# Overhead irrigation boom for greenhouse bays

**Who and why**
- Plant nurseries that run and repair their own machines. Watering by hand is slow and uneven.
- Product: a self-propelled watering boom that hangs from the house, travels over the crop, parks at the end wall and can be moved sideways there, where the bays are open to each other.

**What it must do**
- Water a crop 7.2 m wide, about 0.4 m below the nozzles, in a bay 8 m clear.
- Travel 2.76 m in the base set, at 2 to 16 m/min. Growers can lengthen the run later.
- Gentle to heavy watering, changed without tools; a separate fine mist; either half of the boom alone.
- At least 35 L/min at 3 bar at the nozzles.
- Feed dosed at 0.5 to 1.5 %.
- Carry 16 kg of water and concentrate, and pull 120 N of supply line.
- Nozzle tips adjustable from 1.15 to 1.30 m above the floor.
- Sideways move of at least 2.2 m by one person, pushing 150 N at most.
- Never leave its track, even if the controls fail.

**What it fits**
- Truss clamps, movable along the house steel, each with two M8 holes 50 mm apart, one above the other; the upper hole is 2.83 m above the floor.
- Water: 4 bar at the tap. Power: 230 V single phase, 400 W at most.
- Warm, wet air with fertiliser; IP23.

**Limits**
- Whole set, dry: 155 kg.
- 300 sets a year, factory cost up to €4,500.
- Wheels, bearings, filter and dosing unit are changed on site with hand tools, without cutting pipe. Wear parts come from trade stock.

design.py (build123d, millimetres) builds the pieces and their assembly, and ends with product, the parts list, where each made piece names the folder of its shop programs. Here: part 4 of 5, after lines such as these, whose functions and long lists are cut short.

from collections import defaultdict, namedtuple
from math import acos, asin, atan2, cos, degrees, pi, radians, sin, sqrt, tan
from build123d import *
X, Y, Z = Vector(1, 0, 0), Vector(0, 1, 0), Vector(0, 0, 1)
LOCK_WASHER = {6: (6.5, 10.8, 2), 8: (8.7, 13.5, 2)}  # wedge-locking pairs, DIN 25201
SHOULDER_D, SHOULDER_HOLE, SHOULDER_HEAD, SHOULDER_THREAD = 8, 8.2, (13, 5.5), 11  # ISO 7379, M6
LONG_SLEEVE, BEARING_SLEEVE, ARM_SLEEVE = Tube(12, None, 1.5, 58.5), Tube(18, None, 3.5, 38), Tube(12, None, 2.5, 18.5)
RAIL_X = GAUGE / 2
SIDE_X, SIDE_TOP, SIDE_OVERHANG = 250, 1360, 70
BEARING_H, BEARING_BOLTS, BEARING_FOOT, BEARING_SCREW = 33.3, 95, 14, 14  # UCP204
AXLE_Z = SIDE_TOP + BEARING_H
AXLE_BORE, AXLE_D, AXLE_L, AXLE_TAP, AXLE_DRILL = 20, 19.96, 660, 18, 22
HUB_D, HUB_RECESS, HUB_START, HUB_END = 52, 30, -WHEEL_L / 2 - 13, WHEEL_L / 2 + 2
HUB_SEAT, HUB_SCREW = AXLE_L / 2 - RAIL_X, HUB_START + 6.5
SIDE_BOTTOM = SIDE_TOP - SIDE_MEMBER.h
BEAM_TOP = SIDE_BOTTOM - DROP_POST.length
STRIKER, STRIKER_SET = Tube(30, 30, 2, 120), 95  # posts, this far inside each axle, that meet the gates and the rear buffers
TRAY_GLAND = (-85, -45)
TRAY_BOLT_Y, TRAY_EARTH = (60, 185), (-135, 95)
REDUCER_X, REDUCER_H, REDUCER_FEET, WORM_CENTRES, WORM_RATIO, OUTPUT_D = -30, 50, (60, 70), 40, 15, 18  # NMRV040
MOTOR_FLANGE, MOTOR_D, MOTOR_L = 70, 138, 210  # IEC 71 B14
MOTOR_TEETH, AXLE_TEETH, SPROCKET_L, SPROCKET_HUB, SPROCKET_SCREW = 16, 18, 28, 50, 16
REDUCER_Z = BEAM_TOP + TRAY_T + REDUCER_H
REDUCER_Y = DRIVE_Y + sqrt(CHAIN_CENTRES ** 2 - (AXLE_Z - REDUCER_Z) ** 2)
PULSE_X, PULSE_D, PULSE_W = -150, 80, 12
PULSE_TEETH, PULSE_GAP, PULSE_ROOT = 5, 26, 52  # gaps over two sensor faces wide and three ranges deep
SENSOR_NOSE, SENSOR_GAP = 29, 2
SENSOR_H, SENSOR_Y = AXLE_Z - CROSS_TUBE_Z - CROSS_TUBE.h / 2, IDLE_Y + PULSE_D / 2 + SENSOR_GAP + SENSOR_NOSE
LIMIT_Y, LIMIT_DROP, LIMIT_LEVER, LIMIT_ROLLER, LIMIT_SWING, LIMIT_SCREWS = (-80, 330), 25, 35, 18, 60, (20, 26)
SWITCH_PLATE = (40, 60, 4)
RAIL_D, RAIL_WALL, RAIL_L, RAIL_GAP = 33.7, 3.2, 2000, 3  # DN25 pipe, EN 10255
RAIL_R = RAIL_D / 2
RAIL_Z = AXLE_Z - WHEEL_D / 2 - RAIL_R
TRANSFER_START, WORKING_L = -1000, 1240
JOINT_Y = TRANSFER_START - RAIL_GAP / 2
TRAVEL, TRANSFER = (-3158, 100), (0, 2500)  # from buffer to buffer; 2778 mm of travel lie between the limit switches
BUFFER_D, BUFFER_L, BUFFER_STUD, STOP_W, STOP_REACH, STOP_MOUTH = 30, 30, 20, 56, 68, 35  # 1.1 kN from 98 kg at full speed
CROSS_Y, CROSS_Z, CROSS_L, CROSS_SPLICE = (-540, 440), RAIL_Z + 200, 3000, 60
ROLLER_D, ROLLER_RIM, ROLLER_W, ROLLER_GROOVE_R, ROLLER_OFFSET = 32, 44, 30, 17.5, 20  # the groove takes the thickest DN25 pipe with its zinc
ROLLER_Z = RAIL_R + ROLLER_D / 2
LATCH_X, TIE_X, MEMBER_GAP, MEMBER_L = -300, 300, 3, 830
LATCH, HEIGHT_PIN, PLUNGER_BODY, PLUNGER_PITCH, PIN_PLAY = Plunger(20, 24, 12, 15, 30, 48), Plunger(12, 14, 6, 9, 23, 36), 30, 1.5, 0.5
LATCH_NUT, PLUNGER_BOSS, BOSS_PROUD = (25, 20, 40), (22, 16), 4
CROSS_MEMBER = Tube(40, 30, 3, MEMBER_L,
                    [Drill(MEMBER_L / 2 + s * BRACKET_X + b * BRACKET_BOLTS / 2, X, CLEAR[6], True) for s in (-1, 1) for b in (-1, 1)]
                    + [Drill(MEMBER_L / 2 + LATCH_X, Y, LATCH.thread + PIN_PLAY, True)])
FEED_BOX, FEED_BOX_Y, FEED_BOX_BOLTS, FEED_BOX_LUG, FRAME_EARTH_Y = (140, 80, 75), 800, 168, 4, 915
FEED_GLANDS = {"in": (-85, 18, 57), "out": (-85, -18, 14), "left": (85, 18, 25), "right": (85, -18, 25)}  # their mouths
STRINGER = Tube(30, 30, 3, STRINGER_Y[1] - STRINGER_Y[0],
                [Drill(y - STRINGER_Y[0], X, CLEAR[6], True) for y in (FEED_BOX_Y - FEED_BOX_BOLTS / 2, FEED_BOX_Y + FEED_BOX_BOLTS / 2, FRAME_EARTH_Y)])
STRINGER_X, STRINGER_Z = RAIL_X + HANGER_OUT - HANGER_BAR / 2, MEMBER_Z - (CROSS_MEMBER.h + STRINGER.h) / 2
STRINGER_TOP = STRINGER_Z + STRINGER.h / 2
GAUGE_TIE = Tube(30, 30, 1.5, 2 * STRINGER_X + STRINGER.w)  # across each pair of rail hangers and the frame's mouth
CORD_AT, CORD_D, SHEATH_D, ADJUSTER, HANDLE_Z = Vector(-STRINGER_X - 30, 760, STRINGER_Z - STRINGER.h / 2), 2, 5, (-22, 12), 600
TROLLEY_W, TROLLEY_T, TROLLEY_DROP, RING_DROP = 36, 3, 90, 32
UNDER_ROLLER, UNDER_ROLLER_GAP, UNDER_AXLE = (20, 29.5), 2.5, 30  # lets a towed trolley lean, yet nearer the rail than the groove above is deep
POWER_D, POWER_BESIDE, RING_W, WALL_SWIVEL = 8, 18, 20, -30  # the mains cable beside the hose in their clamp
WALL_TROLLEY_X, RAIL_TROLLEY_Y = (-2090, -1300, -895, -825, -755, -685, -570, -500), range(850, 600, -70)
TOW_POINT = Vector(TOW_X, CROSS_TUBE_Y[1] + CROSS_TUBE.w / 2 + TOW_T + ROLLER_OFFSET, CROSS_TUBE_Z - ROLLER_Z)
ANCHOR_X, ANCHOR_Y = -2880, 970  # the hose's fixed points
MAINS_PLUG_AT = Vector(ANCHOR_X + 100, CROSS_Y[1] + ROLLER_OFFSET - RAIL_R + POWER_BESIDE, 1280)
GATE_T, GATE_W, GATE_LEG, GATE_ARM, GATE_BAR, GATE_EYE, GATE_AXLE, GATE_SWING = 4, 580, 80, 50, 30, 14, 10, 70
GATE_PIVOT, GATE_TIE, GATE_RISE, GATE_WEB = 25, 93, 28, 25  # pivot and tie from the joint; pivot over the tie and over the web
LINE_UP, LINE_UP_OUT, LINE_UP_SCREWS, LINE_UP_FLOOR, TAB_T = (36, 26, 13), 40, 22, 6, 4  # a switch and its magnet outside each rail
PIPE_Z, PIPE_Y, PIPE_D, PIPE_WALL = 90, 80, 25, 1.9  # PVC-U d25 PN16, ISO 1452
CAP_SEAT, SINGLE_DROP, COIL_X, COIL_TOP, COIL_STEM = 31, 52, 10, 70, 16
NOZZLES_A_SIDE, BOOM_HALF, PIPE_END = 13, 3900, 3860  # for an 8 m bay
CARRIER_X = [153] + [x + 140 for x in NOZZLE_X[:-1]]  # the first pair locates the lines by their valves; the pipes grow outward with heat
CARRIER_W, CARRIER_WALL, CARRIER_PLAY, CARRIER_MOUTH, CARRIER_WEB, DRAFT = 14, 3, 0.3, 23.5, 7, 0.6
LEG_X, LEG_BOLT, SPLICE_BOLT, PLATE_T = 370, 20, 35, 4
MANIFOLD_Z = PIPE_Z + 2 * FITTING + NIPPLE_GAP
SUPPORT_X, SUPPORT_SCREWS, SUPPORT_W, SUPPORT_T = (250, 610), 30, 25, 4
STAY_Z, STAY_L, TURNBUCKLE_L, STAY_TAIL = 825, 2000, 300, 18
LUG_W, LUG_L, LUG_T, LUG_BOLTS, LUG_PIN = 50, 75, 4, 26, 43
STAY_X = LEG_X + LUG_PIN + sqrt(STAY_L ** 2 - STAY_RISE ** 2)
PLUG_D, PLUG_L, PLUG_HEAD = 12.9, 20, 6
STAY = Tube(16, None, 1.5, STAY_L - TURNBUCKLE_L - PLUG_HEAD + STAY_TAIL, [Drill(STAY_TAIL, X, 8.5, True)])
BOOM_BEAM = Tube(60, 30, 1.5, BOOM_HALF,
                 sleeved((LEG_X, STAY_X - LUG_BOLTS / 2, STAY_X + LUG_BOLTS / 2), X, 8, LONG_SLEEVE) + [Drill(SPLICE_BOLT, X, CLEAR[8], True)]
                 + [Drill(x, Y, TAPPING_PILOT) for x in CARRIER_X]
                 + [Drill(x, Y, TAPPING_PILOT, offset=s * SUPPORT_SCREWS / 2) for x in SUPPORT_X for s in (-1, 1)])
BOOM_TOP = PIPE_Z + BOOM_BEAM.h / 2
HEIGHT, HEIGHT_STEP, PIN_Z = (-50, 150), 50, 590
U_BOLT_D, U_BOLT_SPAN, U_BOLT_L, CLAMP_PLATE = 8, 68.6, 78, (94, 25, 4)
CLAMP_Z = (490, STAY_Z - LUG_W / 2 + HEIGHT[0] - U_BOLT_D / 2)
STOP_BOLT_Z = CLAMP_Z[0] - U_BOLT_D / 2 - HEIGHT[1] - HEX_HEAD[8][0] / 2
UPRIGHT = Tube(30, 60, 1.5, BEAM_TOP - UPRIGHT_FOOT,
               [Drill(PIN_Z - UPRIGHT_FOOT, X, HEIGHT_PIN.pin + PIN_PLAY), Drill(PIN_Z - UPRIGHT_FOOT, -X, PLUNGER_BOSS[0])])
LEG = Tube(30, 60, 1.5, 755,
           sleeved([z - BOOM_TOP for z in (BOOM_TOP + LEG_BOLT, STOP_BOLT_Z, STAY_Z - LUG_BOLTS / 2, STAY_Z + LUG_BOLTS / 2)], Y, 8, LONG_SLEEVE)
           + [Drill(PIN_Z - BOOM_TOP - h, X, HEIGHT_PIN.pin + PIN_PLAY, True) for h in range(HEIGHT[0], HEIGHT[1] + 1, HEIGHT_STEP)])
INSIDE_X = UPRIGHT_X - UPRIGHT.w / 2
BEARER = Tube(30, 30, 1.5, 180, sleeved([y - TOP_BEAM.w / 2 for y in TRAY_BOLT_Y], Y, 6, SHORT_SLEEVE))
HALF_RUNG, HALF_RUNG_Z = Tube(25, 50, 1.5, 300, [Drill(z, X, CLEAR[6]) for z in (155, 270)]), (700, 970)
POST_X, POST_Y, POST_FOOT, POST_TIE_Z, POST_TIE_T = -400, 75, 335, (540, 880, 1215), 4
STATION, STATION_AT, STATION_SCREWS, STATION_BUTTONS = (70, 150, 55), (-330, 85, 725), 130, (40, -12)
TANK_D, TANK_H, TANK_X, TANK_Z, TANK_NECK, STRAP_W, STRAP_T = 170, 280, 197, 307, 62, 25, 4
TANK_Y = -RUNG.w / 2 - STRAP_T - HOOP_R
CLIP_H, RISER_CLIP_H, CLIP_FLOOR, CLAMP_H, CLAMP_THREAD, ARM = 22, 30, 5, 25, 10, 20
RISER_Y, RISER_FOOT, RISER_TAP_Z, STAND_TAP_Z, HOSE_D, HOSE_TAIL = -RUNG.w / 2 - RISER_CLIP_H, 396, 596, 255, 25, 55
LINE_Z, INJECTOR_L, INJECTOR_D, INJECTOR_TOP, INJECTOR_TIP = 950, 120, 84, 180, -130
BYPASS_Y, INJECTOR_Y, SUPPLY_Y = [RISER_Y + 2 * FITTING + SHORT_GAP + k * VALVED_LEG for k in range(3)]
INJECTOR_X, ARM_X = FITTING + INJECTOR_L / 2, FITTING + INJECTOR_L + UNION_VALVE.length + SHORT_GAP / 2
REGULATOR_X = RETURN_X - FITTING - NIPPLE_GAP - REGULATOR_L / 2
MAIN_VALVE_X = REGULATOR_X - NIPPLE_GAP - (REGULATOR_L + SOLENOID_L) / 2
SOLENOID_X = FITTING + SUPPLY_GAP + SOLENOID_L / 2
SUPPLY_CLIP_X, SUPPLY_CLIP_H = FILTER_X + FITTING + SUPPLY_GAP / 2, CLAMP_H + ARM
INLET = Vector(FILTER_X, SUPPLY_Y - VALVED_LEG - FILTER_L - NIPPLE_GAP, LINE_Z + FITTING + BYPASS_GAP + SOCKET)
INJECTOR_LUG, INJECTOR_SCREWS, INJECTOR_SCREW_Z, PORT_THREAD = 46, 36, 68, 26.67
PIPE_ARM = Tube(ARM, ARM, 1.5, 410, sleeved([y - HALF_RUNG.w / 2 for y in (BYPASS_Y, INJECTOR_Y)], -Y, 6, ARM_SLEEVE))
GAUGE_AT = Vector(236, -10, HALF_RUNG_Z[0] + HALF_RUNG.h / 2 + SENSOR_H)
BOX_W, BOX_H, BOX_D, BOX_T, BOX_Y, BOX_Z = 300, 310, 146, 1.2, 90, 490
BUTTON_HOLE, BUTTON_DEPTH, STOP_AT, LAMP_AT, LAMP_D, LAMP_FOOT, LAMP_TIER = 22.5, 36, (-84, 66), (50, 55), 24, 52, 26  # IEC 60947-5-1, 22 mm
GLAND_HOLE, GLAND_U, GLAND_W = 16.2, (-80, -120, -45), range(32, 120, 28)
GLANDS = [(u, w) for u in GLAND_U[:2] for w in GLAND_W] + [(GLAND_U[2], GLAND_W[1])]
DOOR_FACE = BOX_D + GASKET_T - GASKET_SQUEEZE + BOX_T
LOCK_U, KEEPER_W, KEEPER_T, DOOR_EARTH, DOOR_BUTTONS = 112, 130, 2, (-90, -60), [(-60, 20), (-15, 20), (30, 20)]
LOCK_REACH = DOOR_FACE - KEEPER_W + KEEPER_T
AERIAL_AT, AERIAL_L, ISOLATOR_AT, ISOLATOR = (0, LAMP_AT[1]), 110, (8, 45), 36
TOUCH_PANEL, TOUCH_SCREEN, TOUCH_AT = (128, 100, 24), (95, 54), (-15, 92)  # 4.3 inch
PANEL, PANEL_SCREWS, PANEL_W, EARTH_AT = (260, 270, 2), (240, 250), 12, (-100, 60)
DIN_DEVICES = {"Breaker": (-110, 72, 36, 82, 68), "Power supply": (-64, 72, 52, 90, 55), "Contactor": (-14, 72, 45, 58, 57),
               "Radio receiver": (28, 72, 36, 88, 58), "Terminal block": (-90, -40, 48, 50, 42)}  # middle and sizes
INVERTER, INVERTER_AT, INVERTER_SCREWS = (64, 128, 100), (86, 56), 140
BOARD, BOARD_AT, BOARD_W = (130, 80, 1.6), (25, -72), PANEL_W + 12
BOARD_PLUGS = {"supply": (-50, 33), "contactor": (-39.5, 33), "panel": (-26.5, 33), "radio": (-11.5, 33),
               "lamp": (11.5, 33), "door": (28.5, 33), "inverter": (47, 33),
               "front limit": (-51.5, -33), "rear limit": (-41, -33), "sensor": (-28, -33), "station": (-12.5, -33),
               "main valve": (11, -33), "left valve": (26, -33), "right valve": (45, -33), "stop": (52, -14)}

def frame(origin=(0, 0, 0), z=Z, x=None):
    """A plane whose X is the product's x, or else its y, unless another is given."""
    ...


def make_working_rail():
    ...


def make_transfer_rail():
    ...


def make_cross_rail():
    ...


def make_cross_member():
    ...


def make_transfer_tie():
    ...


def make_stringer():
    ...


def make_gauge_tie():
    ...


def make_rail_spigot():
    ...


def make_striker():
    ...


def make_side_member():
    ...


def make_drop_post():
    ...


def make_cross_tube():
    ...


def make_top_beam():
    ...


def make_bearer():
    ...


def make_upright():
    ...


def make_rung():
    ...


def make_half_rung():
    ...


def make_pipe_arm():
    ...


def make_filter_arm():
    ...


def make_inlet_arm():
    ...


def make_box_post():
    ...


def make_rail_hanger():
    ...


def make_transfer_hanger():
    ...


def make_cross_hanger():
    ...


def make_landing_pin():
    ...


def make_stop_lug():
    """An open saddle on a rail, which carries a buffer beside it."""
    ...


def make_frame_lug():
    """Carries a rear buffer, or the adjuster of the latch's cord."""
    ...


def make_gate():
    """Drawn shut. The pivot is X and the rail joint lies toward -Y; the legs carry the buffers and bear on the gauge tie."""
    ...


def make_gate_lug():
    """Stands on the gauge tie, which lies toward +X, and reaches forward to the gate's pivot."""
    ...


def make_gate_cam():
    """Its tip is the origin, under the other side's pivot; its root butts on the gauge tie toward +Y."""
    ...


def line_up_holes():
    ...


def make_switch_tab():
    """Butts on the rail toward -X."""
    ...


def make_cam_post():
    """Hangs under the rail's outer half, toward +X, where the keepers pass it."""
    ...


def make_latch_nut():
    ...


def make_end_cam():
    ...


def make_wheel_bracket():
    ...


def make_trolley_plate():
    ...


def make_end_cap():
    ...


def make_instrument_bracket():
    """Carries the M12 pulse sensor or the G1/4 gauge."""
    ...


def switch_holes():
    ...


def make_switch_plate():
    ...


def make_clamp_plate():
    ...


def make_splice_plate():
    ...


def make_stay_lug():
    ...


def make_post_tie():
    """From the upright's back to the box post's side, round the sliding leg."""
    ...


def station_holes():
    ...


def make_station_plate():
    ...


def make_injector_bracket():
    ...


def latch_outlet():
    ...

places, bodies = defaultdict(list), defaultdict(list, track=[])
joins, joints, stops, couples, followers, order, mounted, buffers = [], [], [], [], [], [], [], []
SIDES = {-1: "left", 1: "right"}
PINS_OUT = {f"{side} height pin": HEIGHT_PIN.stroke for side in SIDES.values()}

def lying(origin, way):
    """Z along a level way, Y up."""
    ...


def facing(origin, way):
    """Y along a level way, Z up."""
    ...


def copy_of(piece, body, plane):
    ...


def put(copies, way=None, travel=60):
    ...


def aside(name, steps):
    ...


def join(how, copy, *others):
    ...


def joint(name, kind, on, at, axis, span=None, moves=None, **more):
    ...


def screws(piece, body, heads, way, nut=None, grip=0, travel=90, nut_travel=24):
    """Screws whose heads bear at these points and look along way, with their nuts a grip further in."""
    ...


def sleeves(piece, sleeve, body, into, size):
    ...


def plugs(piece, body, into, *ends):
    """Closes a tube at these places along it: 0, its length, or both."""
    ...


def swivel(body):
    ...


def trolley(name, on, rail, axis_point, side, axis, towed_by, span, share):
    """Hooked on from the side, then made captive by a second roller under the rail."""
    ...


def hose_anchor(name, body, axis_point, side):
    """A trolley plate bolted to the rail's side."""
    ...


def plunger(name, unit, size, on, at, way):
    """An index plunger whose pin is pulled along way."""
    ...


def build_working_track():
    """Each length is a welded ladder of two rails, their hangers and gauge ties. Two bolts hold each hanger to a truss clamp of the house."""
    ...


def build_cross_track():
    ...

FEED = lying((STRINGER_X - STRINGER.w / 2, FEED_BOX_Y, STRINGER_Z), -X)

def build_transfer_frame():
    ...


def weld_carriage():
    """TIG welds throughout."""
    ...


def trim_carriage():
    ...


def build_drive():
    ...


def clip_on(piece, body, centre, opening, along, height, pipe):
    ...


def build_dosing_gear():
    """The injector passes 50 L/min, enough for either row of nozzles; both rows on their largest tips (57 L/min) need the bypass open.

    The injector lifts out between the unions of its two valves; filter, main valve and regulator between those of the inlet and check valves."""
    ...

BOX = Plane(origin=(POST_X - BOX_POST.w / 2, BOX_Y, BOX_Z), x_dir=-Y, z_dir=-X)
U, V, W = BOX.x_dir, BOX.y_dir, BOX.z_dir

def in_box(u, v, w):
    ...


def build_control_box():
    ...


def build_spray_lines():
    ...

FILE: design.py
def build_boom():
    body = joint("height", "slide", "carriage", (0, 0, PIPE_Z), Z, HEIGHT, "boom", holds_by=["U-bolt-1", "Leg-1"], after=PINS_OUT)
    half = BOOM_BEAM.w / 2
    steps = [put(copy_of("Splice bar", body, frame((0, 0, PIPE_Z), Y)))]
    for k, s in enumerate(SIDES, 1):
        out = X * s
        beam = copy_of("Boom beam", body, lying((0, 0, PIPE_Z), out))
        carriers = [copy_of("Pipe carrier", body, lying((s * x - CARRIER_W / 2, 0, PIPE_Z), X)) for x in CARRIER_X]
        for line in ("Front pipe", "Rear pipe"):
            join("snap", f"{line}-{k}", *carriers)
        steps.append(put(aside(f"{SIDES[s]} boom half", [
            put(beam), put(carriers, out, BOOM_HALF), *screws("Tapping screw", body, [(s * x, 0, BOOM_TOP + CARRIER_WALL) for x in CARRIER_X], Z),
            *plugs("Beam plug", body, beam, BOOM_HALF), sleeves("Long sleeve", LONG_SLEEVE, body, beam, BOOM_BEAM),
            put(copy_of("Stay lug", body, frame((s * STAY_X, -half, PIPE_Z), -Y, Z)), -Y),
            *screws("Bolt M8x80", body, [(s * STAY_X + b * LUG_BOLTS / 2, -half - LUG_T, PIPE_Z) for b in SIDES], -Y,
                    "Nut M8", 2 * half + LUG_T)]), out, 160))
        leg = copy_of("Leg", body, frame((s * LEG_X, 0, BOOM_TOP)))
        steps += [put(leg, Z), sleeves("Long sleeve", LONG_SLEEVE, body, leg, LEG), *plugs("Post plug", body, leg, LEG.length)]
    for e in SIDES:
        fish = [copy_of("Fish plate", body, frame((s * LEG_X, e * half, (PIPE_Z + BOOM_TOP + LEG_BOLT) / 2), Y * e)) for s in SIDES]
        steps.append(put([copy_of("Splice plate", body, frame((0, e * half, PIPE_Z), Y * e)), *fish], Y * e))
    heads = [(s * x, -half - PLATE_T, z) for s in SIDES for x, z in ((SPLICE_BOLT, PIPE_Z), (LEG_X, PIPE_Z), (LEG_X, BOOM_TOP + LEG_BOLT))]
    steps += [*screws("Bolt M8x80", body, heads, -Y, "Nut M8", 2 * (half + PLATE_T)), put(build_spray_lines(), Z, 900),
              *screws("Bolt M8x70", body, [(s * LEG_X, -half, STOP_BOLT_Z) for s in SIDES], -Y, "Nut M8", 2 * half)]
    stops.append({"joint": "height", "at": HEIGHT[1], "between": [steps[-2]["put"][0], "U-bolt-1"]})
    for k, s in enumerate(SIDES, 1):
        for x in SUPPORT_X:
            support = [put(copy_of("Manifold support", body, facing((s * x, PIPE_Y - CLIP_H, BOOM_TOP), Y))),
                       *clip_on("Pipe clip", body, (s * x, PIPE_Y, MANIFOLD_Z), Y, X, CLIP_H, f"Manifold pipe-{k}")]
            steps += [put(aside(f"{SIDES[s]} support at {x}", support), -Y),
                      *screws("Tapping screw", body, [(s * x, e * SUPPORT_SCREWS / 2, BOOM_TOP + SUPPORT_T) for e in SIDES], Z)]
    return aside("boom", steps)


def clamp_leg(s):
    out, steps = X * s, []
    for z in CLAMP_Z:
        steps += [put(copy_of("U-bolt", "carriage", frame((s * (LEG_X + LEG.w / 2), 0, z), out)), out, U_BOLT_L + 2),
                  *screws("Nut M8", "carriage", [(s * (INSIDE_X - CLAMP_PLATE[2]), e * U_BOLT_SPAN / 2, z) for e in SIDES], -out, travel=20)]
    return [*steps, plunger(f"{SIDES[s]} height pin", "Plunger", HEIGHT_PIN, "carriage", (s * (INSIDE_X - BOSS_PROUD), 0, PIN_Z), -out)]


def rig_stay(s):
    body, face = "boom", -LEG.h / 2 - LUG_T
    top, foot = Vector(s * (LEG_X + LUG_PIN), face - STAY.w / 2, STAY_Z), Vector(s * STAY_X, face - STAY.w / 2, PIPE_Z + LUG_PIN)
    down = (foot - top).normalized()

    def pinned(eye):
        return screws("Bolt M8x35", body, [eye + Y * (STAY.w / 2 + LUG_T)], Y, "Nut M8", STAY.w + LUG_T)

    stay = copy_of("Stay", body, frame(foot + down * STAY_TAIL, -down, Y))
    rigged = aside(f"{SIDES[s]} stay", [put(stay), put(join("weld", copy_of("Stay plug", body, frame(top + down * TURNBUCKLE_L, down, Y)), stay), -down),
                                        *plugs("Stay end plug", body, stay, 0), put(copy_of("Turnbuckle", body, frame(top, down, Y)), -down),
                                        put(copy_of("Stay lug", body, frame((s * LEG_X, face, STAY_Z), Y, X * s)), Y), *pinned(top)])
    return [put(rigged, -Y, 40), *pinned(foot),
            *screws("Bolt M8x80", body, [(s * LEG_X, face, STAY_Z + b * LUG_BOLTS / 2) for b in SIDES], -Y, "Nut M8", LEG.h + LUG_T)]


def hang_trolleys():
    steps = []
    for k, x in enumerate(WALL_TROLLEY_X, 1):
        steps += trolley(f"wall trolley {k}", "track", "Cross rail-3", Vector(x, CROSS_Y[1], CROSS_Z), -Y, X,
                         "transfer", TRANSFER, k / (len(WALL_TROLLEY_X) + 1))
    for k, y in enumerate(RAIL_TROLLEY_Y, 1):
        steps += trolley(f"rail trolley {k}", "transfer frame", "Transfer rail-2", Vector(RAIL_X, y, RAIL_Z), -X, Y,
                         "travel", TRAVEL, k / (len(RAIL_TROLLEY_Y) + 1))
    steps += hose_anchor("rail hose anchor", "transfer frame", Vector(RAIL_X, ANCHOR_Y, RAIL_Z), -X)
    steps += hose_anchor("wall hose anchor", "track", Vector(ANCHOR_X, CROSS_Y[1], CROSS_Z), -Y)
    dangling = joint("mains plug", "ball", "track", MAINS_PLUG_AT, Z, slack=True)
    return [*steps, put(copy_of("Mains plug", dangling, frame(MAINS_PLUG_AT, Z, Y)), -Z)]


def install():
    working_track = build_working_track()
    steps = [*build_cross_track(), *build_transfer_frame()]
    joint("travel", "slide", "transfer frame", (0, 0, RAIL_Z), Y, TRAVEL, "carriage")
    steps += [put(aside("carriage", weld_carriage() + trim_carriage() + build_drive() + build_dosing_gear()), -Y, 1700), *working_track,
              *hang_trolleys(), put(build_boom(), -Z, 600), *clamp_leg(-1), *clamp_leg(1), *rig_stay(-1), *rig_stay(1), *build_control_box()]
    for k in (1, 2):
        steps += [*plugs("Rail plug", "track", f"Cross rail-{2 * k - 1}", 0), *plugs("Rail plug", "track", f"Cross rail-{2 * k}", CROSS_L),
                  *plugs("Rail plug", "track", f"Working rail-{k + 2}", 0), *plugs("Rail plug", "transfer frame", f"Transfer rail-{k}", RAIL_L)]
    order.extend(steps)
    stops.append({"joint": "height", "at": HEIGHT[0], "between": ["Stay lug-3", "U-bolt-2"]})


# ---------------------------------------------------------------- hoses and cables

WIRE_D, SIGNAL_D, LOOP_R = 5, 4, 90
# The lowest point (x, z) and the radius of each loop of hose, from the tap to the carriage
WALL_LOOPS = [(-2410, 515, 270), (-1720, 545, 300), (-1050, 500, 210), (-860, 480, 170), (-770, 470, 130),
              (-745, 500, 115), (-690, 520, 110), (-540, 530, 95), (-130, 400, 190)]
RAIL_LOOPS = [(240, 390, 130), (290, 370, 110), (260, 380, 120), (335, 350, 185), (250, 390, 110)]


def bent(body, corners, d):
    """Straight runs from corner to corner, joined by bends of a little over three diameters."""
    corners = [Vector(c) for c in corners]
    ways = [(b - a).normalized() for a, b in zip(corners, corners[1:])]
    points = [[body, corners[0], ways[0]]]
    for corner, before, after in zip(corners[1:], ways, ways[1:]):
        back = 3.3 * d * tan(radians(before.get_angle(after)) / 2)
        points += [[body, corner - before * back, before], [body, corner + after * back, after]]
    return points + [[body, corners[-1], ways[-1]]]


def festoon(beside):
    """A loose coil from the wall anchor to the tow ring: over each ring, then round a low loop."""
    hung, fixed = TROLLEY_DROP + RING_DROP, TROLLEY_DROP + RING_DROP + ROLLER_Z
    rings = [("track", Vector(ANCHOR_X, CROSS_Y[1] + ROLLER_OFFSET - RAIL_R, CROSS_Z - fixed)),
             *[(f"wall trolley {k}", Vector(x, CROSS_Y[1], CROSS_Z - hung)) for k, x in enumerate(WALL_TROLLEY_X, 1)],
             ("transfer frame", Vector(RAIL_X + ROLLER_OFFSET - RAIL_R, ANCHOR_Y, RAIL_Z - fixed)),
             *[(f"rail trolley {k}", Vector(RAIL_X, y, RAIL_Z - hung)) for k, y in enumerate(RAIL_TROLLEY_Y, 1)],
             ("carriage", TOW_POINT - Z * hung)]
    turns = []
    for (body, ring), (_, onward), (x, z, r) in zip(rings, rings[1:], WALL_LOOPS + RAIL_LOOPS):
        hand = -1 if body == f"wall trolley {len(WALL_TROLLEY_X)}" else 1  # over the last wall ring the hose only drapes
        turns += [(body, ring - Z * LOOP_R, hand * LOOP_R), (body, Vector(x, (ring.Y + onward.Y) / 2, z + r), r)]
    turns.append(("carriage", rings[-1][1] - Z * LOOP_R, LOOP_R))
    tangents = [atan2(b.Z - a.Z, b.X - a.X) - acos((r - s) / sqrt((b.X - a.X) ** 2 + (b.Z - a.Z) ** 2))
                for (_, a, r), (_, b, s) in zip(turns, turns[1:])]
    belly, points = radians(8), []
    for (body, centre, r), start, end in zip(turns, [pi / 2] + [a + belly for a in tangents], [a - belly for a in tangents] + [pi / 2]):
        crown = pi / 2 if r == LOOP_R else -pi / 2
        lean = sin(radians(swivel(body))) * LOOP_R / abs(r)
        middle, along = centre + Y.rotate(Axis.Z, swivel(body)) * beside, Vector(sqrt(1 - lean ** 2), lean, 0)
        for a in dict.fromkeys((start, crown, end)):
            points.append([body, middle + (along * cos(a) + Z * sin(a)) * r, Z * cos(a) - along * sin(a)])
    return points


def frame_cables():
    """Diameter and way of the latch's sheath and cord, and of the leads of the line-up switches."""
    body, inside = "transfer frame", STRINGER_X - STRINGER.w / 2
    latch = frame((LATCH_X, CROSS_Y[0], STRINGER_TOP), -Z)
    outlet = latch.from_local_coords(latch_outlet())
    x, over = SHEATH_D / 2 - inside, STRINGER_TOP + 8
    sheath = bent(body, [outlet, (x, outlet.Y, outlet.Z), (x, outlet.Y + 90, STRINGER_Z), (x, 500, STRINGER_Z), (x, 600, over),
                         (CORD_AT.X, 700, over), (CORD_AT.X, CORD_AT.Y, over), CORD_AT + Z * ADJUSTER[1]], SHEATH_D)
    in_barrel = bent(body, [latch.origin, (LATCH_X, CROSS_Y[0], outlet.Z), outlet], CORD_D)[1:-1]
    ways = [(SHEATH_D, sheath), (CORD_D, [["latch", latch.origin - Z * LATCH.stroke, -Z], *in_barrel, *sheath, [body, CORD_AT + Z * ADJUSTER[0], -Z],
                                          ["latch cord", (CORD_AT.X, CORD_AT.Y, HANDLE_Z), -Z]])]
    x, around, tie_y, tie_z = inside - SIGNAL_D / 2, STRINGER_X + 35, JOINT_Y + GATE_TIE, STRINGER_TOP + GAUGE_TIE.h / 2
    for s, side in SIDES.items():
        lead = Vector(s * (RAIL_X + LINE_UP_OUT + LINE_UP[0] / 2), TRANSFER_START + LINE_UP[1] / 2, RAIL_Z - LINE_UP[2] / 2)
        gland, z = FEED.from_local_coords(FEED_GLANDS[side]), STRINGER_Z - 5 * s
        level = tie_z if s < 0 else STRINGER_Z - 25  # the left one runs through the gauge tie
        across = [(-around, tie_y, level)] if s < 0 else []
        ways.append((SIGNAL_D, bent(body, [lead, (s * around, lead.Y, lead.Z), (s * around, tie_y, lead.Z), *across, (around, tie_y, level),
                                           (around, tie_y + 45, level), (x, tie_y + 45, level), (x, tie_y + 120, z), (x, gland.Y - 120, z),
                                           gland - Y * 30, gland], SIGNAL_D)))
    return ways


def lay_cables():
    cables, body = [], "carriage"

    def cable(d, through, finish="black rubber"):
        cables.append({"d": d, "finish": finish, "through": through})

    def wire(d, *corners, finish="black rubber"):
        cable(d, bent(body, [in_box(*c) for c in corners], d), finish)

    def plug(name, rise):
        u, v = (a + b for a, b in zip(BOARD_AT, BOARD_PLUGS[name]))
        return (u, v, BOARD_W + BOARD[2]), (u, v, rise)

    def terminal(name, end, across=0, w=45):
        u, v, _, height, _ = DIN_DEVICES[name]
        return u + across, v + end * height / 2, w

    def inverter(across, w, below=0):
        return INVERTER_AT[0] + across, INVERTER_AT[1] - INVERTER[1] / 2 - below, w

    def out_of_box(inside, u, w, lane=None, drop=55):
        """Through a gland and round a drip loop to a lane behind the box post."""
        corners = [in_box(*c) for c in (*inside, (u, -BOX_H / 2 - drop, w))]
        return corners + [Vector(*lane, corners[-1].Z)] if lane else corners

    def signal(name, u, w, lane=None, drop=55):
        return out_of_box([*plug(name, max(w, 48)), (u, -105 if u == GLAND_U[0] else -122, w)], u, w, lane, drop)

    hose, tow = "#1f45a8 rubber", TOW_POINT - Z * (TROLLEY_DROP + RING_DROP)
    to_inlet = [tow, *[(*p, tow.Z) for p in ((105, tow.Y), (105, INLET.Y), (INLET.X, INLET.Y))], INLET + Z * HOSE_TAIL]
    cable(HOSE_D, festoon(0) + bent(body, to_inlet, HOSE_D)[1:], hose)
    cable(HOSE_D, [[body, (-HOSE_TAIL, RISER_Y, RISER_TAP_Z), -X], [body, (-262, 45, 415), -Z], ["boom", (-HOSE_TAIL, PIPE_Y, STAND_TAP_Z), X]], hose)
    cable(8, bent(body, [(INJECTOR_X, INJECTOR_Y, LINE_Z + INJECTOR_TIP), (INJECTOR_X, INJECTOR_Y, 630), (TANK_X, TANK_Y, 655),
                         (TANK_X, TANK_Y, TANK_Z + 56.5)], 8), "clear")
    port = Vector(REGULATOR_X, SUPPLY_Y + 34, LINE_Z)
    cable(4, bent(body, [port, port + Y * 20, port + Y * 20 - Z * 80, GAUGE_AT + Y * 70, GAUGE_AT + Y * 16], 4))

    near, far = [(POST_X - 12 + 6 * k, POST_Y + 33) for k in range(5)], [(POST_X - 6 + 12 * k, POST_Y + 40) for k in range(2)]
    mains = out_of_box([terminal("Terminal block", -1, -16, GLAND_W[0]), (-106, -80, GLAND_W[0]), (GLAND_U[1], -115, GLAND_W[0])],
                       GLAND_U[1], GLAND_W[0], far[1], 85)
    clamped, dip = tow + Y * POWER_BESIDE, tow.Z - 21
    behind_beam = [(62, clamped.Y, tow.Z), (62, 230, tow.Z), (62, 160, dip), (62, 30, dip),
                   *[(*p, tow.Z) for p in ((-100, 30), (-280, 30), (-340, far[1][1]), far[1])]]
    coils = festoon(POWER_BESIDE)
    anchor = [point[0] for point in coils].index("transfer frame") + 1
    ring, (into, out) = coils[anchor][1], [FEED.from_local_coords(FEED_GLANDS[name]) for name in ("in", "out")]
    lead = bent("track", [MAINS_PLUG_AT, (MAINS_PLUG_AT.X, MAINS_PLUG_AT.Y, coils[0][1].Z), coils[0][1]], POWER_D)
    up_to_box = [(440, ring.Y, ring.Z + 80), (440, ring.Y, into.Z), (into.X, ring.Y, into.Z), into]
    cable(POWER_D, [["mains plug", MAINS_PLUG_AT, Z]] + lead[1:] + coils[1:anchor] + bent("transfer frame", up_to_box, POWER_D))
    cable(POWER_D, bent("transfer frame", [out, (out.X, ring.Y, out.Z), (out.X, ring.Y, ring.Z), ring], POWER_D) + coils[anchor + 1:]
          + bent(body, [clamped, *behind_beam, *mains[::-1]], POWER_D)[1:])
    box_entry = Vector(REDUCER_X - 90, REDUCER_Y - MOTOR_FLANGE - 8, REDUCER_Z + WORM_CENTRES)
    feed = out_of_box([inverter(10, 95), inverter(10, 95, 70), (GLAND_U[0], -90, GLAND_W[3])], GLAND_U[0], GLAND_W[3], far[0], 75)
    under_beam = [(*p, BEAM_TOP - 70) for p in (far[0], (-320, far[0][1]), (-280, 15), (5, 15), (5, TRAY_GLAND[1]))]
    in_tray = [(*TRAY_GLAND, BEAM_TOP + 35), (-165, 130, BEAM_TOP + 35), (-165, 130, box_entry.Z), box_entry + Y * 20, box_entry]
    cable(POWER_D, bent(body, [*feed, *under_beam, (*TRAY_GLAND, BEAM_TOP - 45), *in_tray], POWER_D))
    for name, y, lane, w, z in zip(("front limit", "rear limit"), LIMIT_Y, near, GLAND_W, (BEAM_TOP - 82, BEAM_TOP - 28)):
        entry = Vector(-SIDE_X - SWITCH_PLATE[2] / 2 - 13, y, SIDE_BOTTOM - LIMIT_DROP - 60)
        cable(SIGNAL_D, bent(body, [*signal(name, GLAND_U[0], w, lane), *[(*p, z) for p in (lane, (entry.X, lane[1]), (entry.X, y))], entry], SIGNAL_D))
    below_member = [(12 - SIDE_X, near[2][1]), (12 - SIDE_X, 325), (PULSE_X, 400), (PULSE_X, SENSOR_Y + 45)]
    cable(SIGNAL_D, bent(body, [*signal("sensor", GLAND_U[0], GLAND_W[2], near[2], 63), *[(*p, BEAM_TOP - 20) for p in (near[2], below_member[0])],
                                *[(*p, SIDE_BOTTOM - 3) for p in below_member], *[(PULSE_X, SENSOR_Y + d, AXLE_Z) for d in (45, 20)]], SIGNAL_D))
    coil, high, low = Vector(MAIN_VALVE_X - COIL_X, SUPPLY_Y - COIL_TOP + 12, LINE_Z + 11), BEAM_TOP - 35, LINE_Z + 55
    cable(SIGNAL_D, bent(body, [*signal("main valve", *GLANDS[-1], near[4], 47), *[(*p, high) for p in (near[4], (-330, near[4][1]), (-290, 28), (ARM_X, 28))],
                                (ARM_X, 28, low), (ARM_X, coil.Y, low), (coil.X, coil.Y, low), coil], SIGNAL_D))
    under = Vector(STATION_AT[0] + STATION[2] / 2, near[3][1], STATION_AT[2] - STATION[1] / 2)
    cable(SIGNAL_D, bent(body, [*signal("station", GLAND_U[1], GLAND_W[1], near[3], 68), (*near[3], under.Z - 35), under - Z * 35, under], SIGNAL_D))
    for (s, side), w in zip(SIDES.items(), GLAND_W[2:]):
        coil, lane = Vector(s * (SOLENOID_X + COIL_X), PIPE_Y + 11, MANIFOLD_Z + COIL_TOP - 12), Vector(-400, PIPE_Y + 36, MANIFOLD_Z + 12 + 3 * s)
        cable(SIGNAL_D, bent(body, signal(f"{side} valve", GLAND_U[1], w), SIGNAL_D) + [["boom", (BOX.origin.X - w - 50, 180, MANIFOLD_Z + 30), -Z]]
              + bent("boom", [lane, (coil.X, lane.Y, lane.Z), (coil.X, lane.Y, coil.Z), coil], SIGNAL_D))

    for end, below in ((terminal("Terminal block", 1, 0, 38), 6), (terminal("Breaker", -1, 14, 52), -6)):
        v = ISOLATOR_AT[0] - below
        wire(WIRE_D, end, (end[0], v, end[2]), (BOX_T + ISOLATOR - BOX_W / 2, v, end[2]))
    socket, (u, w) = terminal("Radio receiver", 1, 10, AERIAL_AT[1]), AERIAL_AT
    wire(3, socket, (socket[0], 129, w), (u, 129, w), (u, BOX_H / 2 - 12, w))
    for load, across, w, v in (("Contactor", -8, 40, 142), ("Power supply", 6, 52, 138)):
        a, b = terminal("Breaker", 1, across, w), terminal(load, 1, 0, w)
        wire(WIRE_D, a, (a[0], v, w), (b[0], v, w), b)
    wire(WIRE_D, terminal("Contactor", -1, -14, 55), (-28, 20, 55), (-28, -32, 75), inverter(-10, 75, 24), inverter(-10, 75))
    for name, device, across in (("supply", "Power supply", 18), ("contactor", "Contactor", 8), ("radio", "Radio receiver", -10)):
        end = terminal(device, -1, across)
        wire(SIGNAL_D, *plug(name, 48), (end[0], 5, end[2]), end)
    wire(SIGNAL_D, *plug("inverter", 55), inverter(-20, 55))
    wire(SIGNAL_D, *plug("lamp", 92), (LAMP_AT[0], 126, 92), (LAMP_AT[0], 126, LAMP_AT[1]), (LAMP_AT[0], BOX_H / 2 - 12, LAMP_AT[1]))
    wire(SIGNAL_D, *plug("stop", STOP_AT[1]), (102, *STOP_AT), (BOX_W / 2 + 1 - BUTTON_DEPTH, *STOP_AT))
    for k, (u, v) in enumerate(DOOR_BUTTONS):
        w = 96 + k
        cable(3, bent(body, [in_box(*c) for c in (*plug("door", w), (-110, -39, w))], 3)
              + bent("door", [in_box(*c) for c in ((-110, v, w), (u, v, w), (u, v, DOOR_FACE - BUTTON_DEPTH))], 3))
    (u, v), w = TOUCH_AT, 101.5
    cable(SIGNAL_D, bent(body, [in_box(*c) for c in (*plug("panel", w), (-110, -39, w))], SIGNAL_D)
          + bent("door", [in_box(*c) for c in ((-110, 20, w), (-85, 20, w), (-85, v, w), (u, v, w), (u, v, DOOR_FACE - BUTTON_DEPTH))], SIGNAL_D))
    for d, way in frame_cables():
        cable(d, way)
    earth, stud, bar = "#9cb82a rubber", (16 - BOX_W / 2, *EARTH_AT), terminal("Terminal block", -1, 0, 42)
    wire(3, bar, (bar[0], -78, bar[2]), (bar[0] - 10, *EARTH_AT), stud, finish=earth)
    cable(3, [[body, in_box(*stud), U], [body, in_box(-85, -80, 80), W], ["door", in_box(*DOOR_EARTH, DOOR_FACE - 16), W]], earth)
    bond = box_entry + Vector(0, -17, -25)
    cable(3, bent(body, [bond, bond + Y * 20, (*TRAY_EARTH, bond.Z), (*TRAY_EARTH, BEAM_TOP + 16)], 3), earth)
    bond = FEED.from_local_coords((-FEED_BOX[0] / 2, 0, 36))
    cable(3, bent("transfer frame", [bond, (bond.X, FRAME_EARTH_Y, bond.Z), (FEED.origin.X - 10, FRAME_EARTH_Y, bond.Z)], 3), earth)
    return cables


# ---------------------------------------------------------------- the list of pieces

def made(material, finish, *names):
    return {name: {"folder": name.lower().replace(" ", "_"), "material": material, "finish": finish} for name in names}


def bought(name, finish, material, grams, *threads):
    return {"bought": name, "finish": finish, "material": material, "grams": grams, **({"threads": threads} if threads else {})}


def thread(male, d, pitch, start, end):
    return {"male": male, "d": d, "pitch": pitch, "from": start, "to": end}


def on_axis(male, d, pitch, start, end):
    return thread(male, d, pitch, (0, 0, start), (0, 0, end))


STAINLESS, ZINC, PALE, RED = "stainless steel", "zinc steel", "#c4c8c2 paint", "#c0202e paint"
GREY_PVC, WHITE, BLACK, RED_PLASTIC = "#454b58 plastic", "#e8e8e4 plastic", "black plastic", "#d0203a plastic"
GREEN, YELLOW, PALE_PLASTIC = "#0c8a52 plastic", "#f0b414 plastic", "#c4c8c2 plastic"
GEARMOTOR = "worm gearbox NMRV040 15:1 with three-phase motor 230 V 250 W 1400 rpm IP55"
TRIPLE = "triple nozzle body with pipe clamp d25, detent, 0.7 bar anti-drip valve and 110 degree fan tips of 0.6, 0.8 and 1.6 L/min"
SINGLE = "single nozzle body with pipe clamp d25, 0.7 bar anti-drip valve and 110 degree fan tip of 0.6 L/min"
BALL_VALVE = "PVC double-union ball valve d25 PN10, 100 long, quarter turn with end stops, EPDM seals"
COMPACT_VALVE = "PVC compact ball valve d25 PN10, 82 long, quarter turn with end stops, EPDM seals"
PIPE_CLAMP = "rubber-lined two-screw pipe clamp d25, boss M6"
PILLOW = "pillow block bearing UCP204, sealed"
SEALED_BEARING = "BEARING 6901-2RS"
LIMIT = "roller lever limit switch 24 V, normally closed, spring return, IP66"
BAY_LATCH = "spring index plunger M20x1.5 with Bowden cable release, spring return, pin 12, stroke 15"
LEG_LATCH = "spring index plunger M12x1.5, long body, spring return, pin 6, stroke 9"
DOSER = "water-driven dosing injector 0.2 to 2 %, 50 L/min, 6 bar, 3/4 NPT"
TOWER = "LED signal tower 24 V 2 W, three tiers, IP65"
TIER_THREADS = on_axis(True, 16, 1.5, 0, -8), on_axis(False, 16, 1.5, LAMP_TIER, LAMP_TIER - 10)
PENDANT = "push-button station 24 V, two buttons, IP65"
HINGE = "cabinet corner hinge 40 with stop at 120 degrees"
LOCK = "quarter-turn cabinet lock for a double-bit key, with detent and stops"

pieces = {
    **made("mild steel S235", ZINC, "Working rail", "Transfer rail", "Cross rail", "Rail hanger", "Transfer hanger", "Cross hanger",
           "Cross member", "Transfer tie", "Stringer", "Stop lug", "Cam post", "End cam", "Gauge tie", "Gate", "Gate lug", "Gate cam",
           "Frame lug", "Switch tab", "Rail spigot", "Landing pin", "Pulse wheel"),
    **made("mild steel S235", RED, "Wheel bracket", "Stay lug", "Splice plate"),
    **made("stainless steel 304", STAINLESS, "Latch nut", "End cap", "Filter arm", "Trolley plate", "Side member", "Drop post", "Cross tube",
           "Top beam", "Bearer", "Upright", "Rung", "Half rung", "Pipe arm", "Box post", "Post tie", "Clamp plate", "Switch plate",
           "Station plate", "Instrument bracket", "Injector bracket", "Tank hoop", "Tank stirrup", "Right guard", "Left guard", "Leg",
           "Fish plate", "Stay", "Stay plug", "Tow plate", "Plunger boss",
           "Striker", "Inlet arm", "Short sleeve", "Tow sleeve", "Long sleeve", "Bearing sleeve", "Arm sleeve"),
    **made("stainless steel 303", STAINLESS, "Roller bush"),
    **made("steel C45", ZINC, "Drive axle", "Idle axle"),
    **made("aluminium 6061-T6", "aluminium", "Wheel hub"),
    **made("aluminium 6063-T6", "aluminium", "Boom beam", "Splice bar"),
    **made("aluminium 5052-H32", "aluminium", "Manifold support"),
    **made("aluminium 5052-H32", PALE, "Drive tray"),
    **made("steel DC01", PALE, "Drive hood", "Control box", "Box door", "Lock keeper"),
    **made("galvanised steel DX51D", ZINC, "Mounting panel"),
    **made("rubber EPDM", "#c0202e rubber", "Wheel tread"),
    **made("foam", "black rubber", "Door gasket"),
    **made("ASA", WHITE, "Pipe carrier"),
    **made("PVC", GREY_PVC, "Front pipe", "Rear pipe", "Riser", "Nipple", "Short pipe", "Link pipe", "Bypass pipe", "Supply pipe",
           "Crossover pipe", "Manifold pipe"),
    **made("PVC", PALE_PLASTIC, "Stand pipe"),
    **made("acetal (POM)", BLACK, "Under roller"),
    **made("FR4", "green plastic", "Controller board"),
    "Trolley roller": {"folder": "roller", "material": "acetal (POM)", "finish": BLACK},
    "Transfer wheel": {"folder": "roller", "material": "acetal (POM)", "finish": RED_PLASTIC},

    "Pillow block": bought(PILLOW, "#6e7a7c paint", "cast iron", 560),
    "Bearing ring": bought(PILLOW, "steel", "bearing steel 100Cr6", 85, thread(False, 6, 1, (-BEARING_SCREW, 0, 14.5), (-BEARING_SCREW, 0, 10))),
    "Worm reducer": bought(GEARMOTOR, "aluminium", "aluminium A380", 1700),
    "Worm wheel": bought(GEARMOTOR, "steel", "steel C45", 800),
    "Motor": bought(GEARMOTOR, "#8a9096 paint", "aluminium A380", 4100),
    "Motor rotor": bought(GEARMOTOR, "steel", "steel C45", 1700),
    "Motor sprocket": bought("sprocket 08B-1, 16 teeth, hardened, bore 18 H7 with keyway", "blackened steel", "steel C45", 330,
                             thread(False, 6, 1, (0, -SPROCKET_HUB / 2, -SPROCKET_SCREW), (0, -OUTPUT_D / 2, -SPROCKET_SCREW))),
    "Axle sprocket": bought("sprocket 08B-1, 18 teeth, hardened, bore 20 H7 with keyway", "blackened steel", "steel C45", 370,
                            thread(False, 6, 1, (0, -SPROCKET_HUB / 2, -SPROCKET_SCREW), (0, -AXLE_BORE / 2, -SPROCKET_SCREW))),
    "Chain": bought("roller chain 08B-1, 68 links, nickel plated", "steel", "steel C45", 600),
    "Wheel key": bought("parallel key DIN 6885 A 6x6x36", "steel", "stainless steel 316", 10),
    "Sprocket key": bought("parallel key DIN 6885 A 6x6x22", "steel", "stainless steel 316", 6),
    "Wheel washer": bought("wide washer DIN 9021 8.4 x 24 x 2", STAINLESS, "stainless steel 304", 6),
    "Limit switch": bought(LIMIT, BLACK, "PBT-GF30", 90),
    "Limit lever": bought(LIMIT, STAINLESS, "stainless steel 304", 25),
    "Pulse sensor": bought("inductive sensor M12 PNP 24 V, 4 mm, IP67", "chrome", "brass C360", 30, on_axis(True, 12, 1, 0, -SENSOR_NOSE)),
    "Sensor nut": bought("sensor lock nut M12x1", "chrome", "brass C360", 4, on_axis(False, 12, 1, 0, 4)),
    "Buffer": bought("rubber buffer 30 x 30 with steel stud M8", "black rubber", "rubber NR", 42, on_axis(True, 8, 1.25, 0, -BUFFER_STUD)),
    "Latch body": bought(BAY_LATCH, "#c8552a paint", "stainless steel 303", 220, on_axis(True, LATCH.thread, PLUNGER_PITCH, 0, -PLUNGER_BODY)),
    "Latch pin": bought(BAY_LATCH, STAINLESS, "stainless steel 303", 55),
    "Cord adjuster": bought("Bowden cable adjuster M8", STAINLESS, "stainless steel 303", 14, on_axis(True, 8, 1.25, 0, ADJUSTER[0])),
    "Pull handle": bought("pull handle for a 2 mm wire rope", BLACK, "PP", 40),
    "Inner ring": bought(SEALED_BEARING, STAINLESS, "stainless steel 420", 3),
    "Outer ring": bought(SEALED_BEARING, STAINLESS, "stainless steel 420", 8),
    **{f"Shoulder screw 8x{length}": bought(f"shoulder screw ISO 7379 8 x {length}, M6", STAINLESS, "stainless steel 304", grams,
                                            on_axis(True, 6, 1, -length, -length - SHOULDER_THREAD)) for length, grams in ((GATE_AXLE, 11), (UNDER_AXLE, 19))},
    "Rail pin": bought("spring pin ISO 8752 6 x 32", STAINLESS, "stainless steel 301", 5),
    "Hood pad": bought("self-adhesive EPDM washer 4.5 x 14 x 2", "black rubber", "rubber EPDM", 0.4),

    "Plunger body": bought(LEG_LATCH, STAINLESS, "stainless steel 303", 26, on_axis(True, HEIGHT_PIN.thread, PLUNGER_PITCH, 0, -PLUNGER_BODY)),
    "Plunger pin": bought(LEG_LATCH, BLACK, "stainless steel 303", 20),
    **{f"Lock washer M{d}": bought(f"wedge lock washer pair for {d} mm", STAINLESS, "stainless steel 316", 1) for d in LOCK_WASHER},
    "Hose ring": bought("swivel hose hanger with rubber-lined screw clamp for d25 and d8, stud M6", STAINLESS, "stainless steel 304", 70,
                        on_axis(True, 6, 1, 0, -12)),
    "U-bolt": bought("square U-bolt clamp M8, 60 x 78", STAINLESS, "stainless steel 304", 88,
                     *[thread(True, 8, 1.25, (s * U_BOLT_SPAN / 2, 0, 22 - U_BOLT_L), (s * U_BOLT_SPAN / 2, 0, -U_BOLT_L)) for s in SIDES]),
    "Turnbuckle": bought("turnbuckle DIN 1480 M8, eye and stud, with lock nuts", STAINLESS, "stainless steel 316", 210,
                         on_axis(True, 8, 1.25, TURNBUCKLE_L, TURNBUCKLE_L + PLUG_L)),
    **{f"{name} plug": bought(f"ribbed tube plug {size.w} x {size.h} x {size.wall}", PALE_PLASTIC, "LDPE", grams) for name, size, grams in (
        ("Beam", BOOM_BEAM, 10), ("Post", UPRIGHT, 10), ("Rung", HALF_RUNG, 8), ("Bearer", BEARER, 6), ("Arm", PIPE_ARM, 3),
        ("Member", CROSS_MEMBER, 7), ("Stringer", STRINGER, 5), ("Striker", STRIKER, 5))},
    "Lead plug": bought("ribbed tube plug 30 x 30 x 1.5 with a 5 mm cable hole", PALE_PLASTIC, "LDPE", 6),
    "Vent plug": bought("blanking grommet for a 16 mm hole", "black rubber", "rubber EPDM", 2),
    "Rail plug": bought("ribbed tube plug 33.7", PALE_PLASTIC, "LDPE", 5),
    "Stay end plug": bought("ribbed tube plug 16", PALE_PLASTIC, "LDPE", 1.5),

    "Elbow": bought("PVC elbow d25 PN16", GREY_PVC, "PVC", 28),
    "Tee": bought("PVC tee d25 PN16", GREY_PVC, "PVC", 38),
    "Manifold cross": bought("PVC cross d25 with one d20 socket PN16", PALE_PLASTIC, "PVC", 45),
    "Riser elbow": bought("PVC reducing elbow d32 x d25 PN16", GREY_PVC, "PVC", 48),
    "Flush cap": bought("PVC end socket d25 with screwed flush cap", PALE_PLASTIC, "PVC", 22),
    "Riser cap": bought("PVC cap d32 PN16", GREY_PVC, "PVC", 14),
    "Stand cap": bought("PVC cap d20 PN16", PALE_PLASTIC, "PVC", 8),
    "Riser saddle": bought("PVC saddle d32 with 19 mm hose barb and hose clamp", GREY_PVC, "PVC", 50),
    "Stand saddle": bought("PVC saddle d20 with 19 mm hose barb and hose clamp", PALE_PLASTIC, "PVC", 45),
    "Inlet tail": bought("PVC hose barb, socket d25 x 19, with hose clamp", GREY_PVC, "PVC", 38),
    "Feed saddle": bought("PVC saddle tee d25 PN16", GREY_PVC, "PVC", 32),
    "Valve body": bought(BALL_VALVE, GREY_PVC, "PVC", 190),
    "Valve handle": bought(BALL_VALVE, RED_PLASTIC, "PVC", 35),
    "Rear valve body": bought(COMPACT_VALVE, GREY_PVC, "PVC", 80),
    "Rear valve handle": bought(COMPACT_VALVE, RED_PLASTIC, "PVC", 22),
    "Check valve": bought("PVC double-union spring check valve d25 PN10, 100 long", GREY_PVC, "PVC", 190),
    "Regulator": bought("pressure regulator 2 to 5 bar, 3/4 inch, with PVC socket adapters d25", BLACK, "PA6-GF30", 220),
    "Filter": bought("line filter 150 mesh, 10 bar, 3/4 inch, with PVC socket adapters d25", BLACK, "PVC", 260),
    "Injector": bought(DOSER, "#1c3c96 plastic", "PP", 1650, on_axis(False, 30, 2, -20, -10),
                       *[thread(True, PORT_THREAD, 1.814, *[X * s * (INJECTOR_L / 2 - d) for d in (17, 4)]) for s in SIDES],
                       *[thread(False, 5, 0.8, *[(s * INJECTOR_SCREWS / 2, d - INJECTOR_LUG, INJECTOR_SCREW_Z) for d in (0, 14)]) for s in SIDES]),
    "Injector stem": bought(DOSER, BLACK, "PP", 280, on_axis(True, 30, 2, -20, -10)),
    "Port adapter": bought("PVC adapter d25 spigot x 3/4 NPT female", GREY_PVC, "PVC", 18, on_axis(False, PORT_THREAD, 1.814, 17, 4)),
    "Solenoid valve": bought("solenoid valve 24 V 5 W, normally shut, slow closing, 10 bar, 3/4 inch, with PVC socket adapters d25", BLACK, "PA6-GF30", 260),
    "Gauge": bought("pressure gauge 50 mm, 0 to 6 bar, G1/4 at the back", STAINLESS, "stainless steel 304", 90, on_axis(True, 13.16, 1.337, 0, -16)),
    "Gauge nut": bought("lock nut G1/4", "brass", "brass C360", 5, on_axis(False, 13.16, 1.337, 0, 5)),
    "Tank": bought("round carboy 5 L", WHITE, "HDPE", 240, on_axis(True, TANK_NECK, 4, TANK_H - 3, TANK_H - 22)),
    "Tank cap": bought("vented screw cap 62", WHITE, "HDPE", 24, on_axis(False, TANK_NECK, 4, -22, -3)),
    "Suction strainer": bought("weighted suction strainer for 8 mm tube", BLACK, "PP", 60),
    "Turret body": bought(TRIPLE, BLACK, "PA6-GF30", 50),
    "Turret": bought(TRIPLE, BLACK, "PA6-GF30", 25),
    "Green cap": bought(TRIPLE, GREEN, "acetal (POM)", 7),
    "Yellow cap": bought(TRIPLE, YELLOW, "acetal (POM)", 7),
    "Red cap": bought(TRIPLE, RED_PLASTIC, "acetal (POM)", 7),
    "Single nozzle": bought(SINGLE, BLACK, "PA6-GF30", 32),
    "Mist cap": bought(SINGLE, GREEN, "acetal (POM)", 7),
    "Pipe clip": bought("snap pipe clip d25", WHITE, "PP", 6),
    "Pipe clamp": bought(PIPE_CLAMP, STAINLESS, "stainless steel 304", 50, on_axis(False, 6, 1, -CLAMP_H, CLAMP_THREAD - CLAMP_H)),
    "Supply clip": bought(PIPE_CLAMP + ", with 20 mm extension", STAINLESS, "stainless steel 304", 70,
                          on_axis(False, 6, 1, -SUPPLY_CLIP_H, CLAMP_THREAD - SUPPLY_CLIP_H)),
    "Riser clip": bought("snap pipe clip d32", BLACK, "PP", 8),

    "Long DIN rail": bought("top-hat rail EN 60715 35 x 7.5, 180 long", ZINC, "galvanised steel DX51D", 62),
    "Short DIN rail": bought("top-hat rail EN 60715 35 x 7.5, 76 long", ZINC, "galvanised steel DX51D", 26),
    "Breaker": bought("residual-current circuit breaker 230 V 10 A 30 mA, with rail clip", WHITE, "PA6-GF30 V0", 190),
    "Power supply": bought("power supply 230 V to 24 V 60 W, fused, with rail clip", "dark grey plastic", "PC V0", 190),
    "Contactor": bought("contactor 230 V 9 A, coil 24 V 3 W, with rail clip", WHITE, "PA6-GF30 V0", 220),
    "Radio receiver": bought("radio receiver 433 MHz 24 V, two channels, with rail clip", PALE_PLASTIC, "PC V0", 80),
    "Terminal block": bought("terminal block 230 V, L, N and PE, shrouded, with rail clip", PALE_PLASTIC, "PA6 V0", 70),
    "Mains plug": bought("mains plug 230 V 16 A with earth and 30 mA residual-current trip, IP44", BLACK, "PA6 V0", 190),
    "Feed box": bought("enclosed contactor 230 V 16 A with its own 24 V control supply and cable glands, IP65", "dark grey plastic", "PC V0", 650),
    "Line-up switch": bought("coded magnetic safety switch 24 V 0.4 A, closed by its magnet, IP67", BLACK, "PA6-GF30", 25),
    "Line-up magnet": bought("coded magnet in a case 36 x 26 x 13", BLACK, "PA6-GF30", 20),
    "Isolator": bought("main switch 230 V 16 A, two poles, shrouded, for a 22 mm handle", BLACK, "PA6 V0", 70, on_axis(False, 22, 1.5, 0, 12)),
    "Isolator handle": bought("padlockable rotary handle 22 mm, IP65", BLACK, "PA6 V0", 35, on_axis(True, 22, 1.5, 0, -10)),
    "Aerial": bought("bulkhead antenna 433 MHz, M16, with coaxial lead, IP67", BLACK, "PA6", 35, on_axis(True, 16, 1.5, 0, -12)),
    "Touch panel": bought("touch display 4.3 inch 24 V 4 W with battery-backed clock and RS-485, for a 22 mm hole, IP65", BLACK, "PC-ABS V0", 250,
                          on_axis(True, 22, 1.5, 0, -14)),
    "Inverter": bought("frequency inverter 230 V 0.4 kW 2.5 A, 150 % overload", "dark grey plastic", "PC-ABS V0", 650),
    "Stop button": bought("emergency stop switch 22 mm, normally closed, IP65", RED_PLASTIC, "PA6 V0", 55, on_axis(True, 22, 1.5, 0, -14)),
    "Stop collar": bought("yellow legend ring 22 x 48", YELLOW, "ASA", 2),
    "Start button": bought("push button switch 22 mm green 24 V IP65", GREEN, "PA6 V0", 30, on_axis(True, 22, 1.5, 0, -14)),
    "Halt button": bought("push button switch 22 mm black 24 V IP65", BLACK, "PA6 V0", 30, on_axis(True, 22, 1.5, 0, -14)),
    "Speed knob": bought("potentiometer unit 22 mm 10k IP65", BLACK, "PA6 V0", 30, on_axis(True, 22, 1.5, 0, -14)),
    "Button nut": bought("panel nut M22x1.5", BLACK, "PA6-GF30", 2, on_axis(False, 22, 1.5, 0, 5)),
    "Lamp base": bought(TOWER, WHITE, "PC", 60, on_axis(True, 16, 1.5, 0, -12), on_axis(False, 16, 1.5, LAMP_FOOT, LAMP_FOOT - 10)),
    "Green lamp": bought(TOWER, GREEN, "PC", 15, *TIER_THREADS),
    "Amber lamp": bought(TOWER, "#e86a1a plastic", "PC", 15, *TIER_THREADS),
    "Red lamp": bought(TOWER, RED_PLASTIC, "PC", 15, TIER_THREADS[0]),
    "Button station": bought(PENDANT, PALE_PLASTIC, "PC", 220),
    "Red station button": bought(PENDANT, RED_PLASTIC, "PC", 10),
    "Black station button": bought(PENDANT, BLACK, "PC", 10),
    "Box leaf": bought(HINGE, "black paint", "zinc", 28),
    "Door leaf": bought(HINGE, "black paint", "zinc", 50),
    "Lock housing": bought(LOCK, "chrome", "zinc", 35, on_axis(True, 22, 1.5, 0, -16)),
    "Lock knob": bought(LOCK, "chrome", "zinc", 16, on_axis(False, 5, 0.8, -LOCK_REACH - 2.8, 11 - LOCK_REACH)),
    "Lock cam": bought("lock tongue 26 with 8 mm square", STAINLESS, "stainless steel 304", 12),
    **{f"{name} cable tie": bought("cable tie 4.8 x 300", PALE_PLASTIC, "PA6", 2) for name in ("Post", "Beam", "Side", "Frame")},
    "Gland": {"bought": "GLAND M16", "finish": BLACK},
    "Gland nut": bought("gland lock nut M16x1.5", BLACK, "PA6", 1, on_axis(False, 16, 1.5, 0, 4)),

    # Fasteners, stainless A2
    **{f"{name} M{size}": {"bought": f"{standard} M{size}", "finish": STAINLESS, "material": "stainless steel 304"} for name, standard, sizes in (
        ("Bolt", "ISO4017", ("6x25", "6x30", "6x40", "6x45", "6x55", "8x35", "8x50", "8x55", "8x70", "8x80", "10x80")),
        ("Cap screw", "ISO4762", ("8x16",)), ("Screw", "ISO7045", ("3x8", "4x10", "4x30", "5x12", "5x16")),
        ("Set screw", "ISO4026", ("6x6", "6x10")), ("Nut", "ISO7040", (6, 8, 10)), ("Washer", "ISO7089", (6, 8, 10)),
        ("Clinch nut", "CLINCH", (4, 6))) for size in sizes},
    "Tapping screw": {"bought": "TAPPING 4.2x13", "finish": STAINLESS, "material": "stainless steel 420"},
    "Standoff": {"bought": "STANDOFF M3x12"},
    "Earth stud": {"bought": "STUD M6x16"},
    "Earth bolt": {"bought": "ISO4017 M6x40", "finish": STAINLESS, "material": "stainless steel 304"},
}
for tapped_piece, planned in {
    **{name: [thread(False, 8, 1.25, X * s * AXLE_L / 2, X * s * (AXLE_L / 2 - AXLE_TAP)) for s in SIDES] for name in ("Drive axle", "Idle axle")},
    "Wheel hub": [thread(False, 6, 1, *[(0, d / 2, HUB_SCREW) for d in (HUB_D, AXLE_BORE)])],
    "Pulse wheel": [thread(False, 6, 1, *[(d / 2, 0, PULSE_W / 2) for d in (PULSE_ROOT, AXLE_BORE)])],
    "Stay plug": [on_axis(False, 8, 1.25, 0, PLUG_L)], "Plunger boss": [on_axis(False, HEIGHT_PIN.thread, PLUNGER_PITCH, 0, PLUNGER_BOSS[1])],
    "Latch nut": [thread(False, LATCH.thread, PLUNGER_PITCH, *[Y * s * LATCH_NUT[1] / 2 for s in SIDES])],
    "Switch plate": [thread(False, 4, 0.7, (*p, SWITCH_PLATE[2]), (*p, 0)) for p in switch_holes()],
    "Switch tab": [thread(False, 4, 0.7, (*p, 0), (*p, TAB_T)) for p in line_up_holes()],
    "Station plate": [thread(False, 4, 0.7, (*p, 0), (*p, -PLATE_T)) for p in station_holes()],
}.items():
    pieces[tapped_piece]["threads"] = planned


def placed(piece, shape):
    return [place * shape for place in places[piece]]


if __name__ == "__main__":
    install()
    assembly = Compound(children=[
        *placed("Working rail", make_working_rail()),  # Working rail
        *placed("Transfer rail", make_transfer_rail()),  # Transfer rail
        *placed("Cross rail", make_cross_rail()),  # Cross rail
        *placed("Rail hanger", make_rail_hanger()),  # Rail hanger
        *placed("Transfer hanger", make_transfer_hanger()),  # Transfer hanger
        *placed("Cross hanger", make_cross_hanger()),  # Cross hanger
        *placed("Cross member", make_cross_member()),  # Cross member
        *placed("Transfer tie", make_transfer_tie()),  # Transfer tie
        *placed("Stringer", make_stringer()),  # Stringer
        *placed("Stop lug", make_stop_lug()),  # Stop lug
        *placed("Cam post", make_cam_post()),  # Cam post
        *placed("End cam", make_end_cam()),  # End cam
        *placed("Gauge tie", make_gauge_tie()),  # Gauge tie
        *placed("Gate", make_gate()),  # Gate
        *placed("Gate lug", make_gate_lug()),  # Gate lug
        *placed("Gate cam", make_gate_cam()),  # Gate cam
        *placed("Frame lug", make_frame_lug()),  # Frame lug
        *placed("Switch tab", make_switch_tab()),  # Switch tab
        *placed("Rail spigot", make_rail_spigot()),  # Rail spigot
        *placed("Landing pin", make_landing_pin()),  # Landing pin
        *placed("Wheel bracket", make_wheel_bracket()),  # Wheel bracket
        *placed("Stay lug", make_stay_lug()),  # Stay lug
        *placed("Splice plate", make_splice_plate()),  # Splice plate
        *placed("Latch nut", make_latch_nut()),  # Latch nut
        *placed("End cap", make_end_cap()),  # End cap
        *placed("Filter arm", make_filter_arm()),  # Filter arm
        *placed("Inlet arm", make_inlet_arm()),  # Inlet arm
        *placed("Striker", make_striker()),  # Striker
        *placed("Trolley plate", make_trolley_plate()),  # Trolley plate
        *placed("Side member", make_side_member()),  # Side member
        *placed("Drop post", make_drop_post()),  # Drop post
        *placed("Cross tube", make_cross_tube()),  # Cross tube
        *placed("Top beam", make_top_beam()),  # Top beam
        *placed("Bearer", make_bearer()),  # Bearer
        *placed("Upright", make_upright()),  # Upright
        *placed("Rung", make_rung()),  # Rung
        *placed("Half rung", make_half_rung()),  # Half rung
        *placed("Pipe arm", make_pipe_arm()),  # Pipe arm
        *placed("Box post", make_box_post()),  # Box post
        *placed("Post tie", make_post_tie()),  # Post tie
        *placed("Clamp plate", make_clamp_plate()),  # Clamp plate
        *placed("Switch plate", make_switch_plate()),  # Switch plate
        *placed("Station plate", make_station_plate()),  # Station plate
        *placed("Instrument bracket", make_instrument_bracket()),  # Instrument bracket
        *placed("Injector bracket", make_injector_bracket()),  # Injector bracket
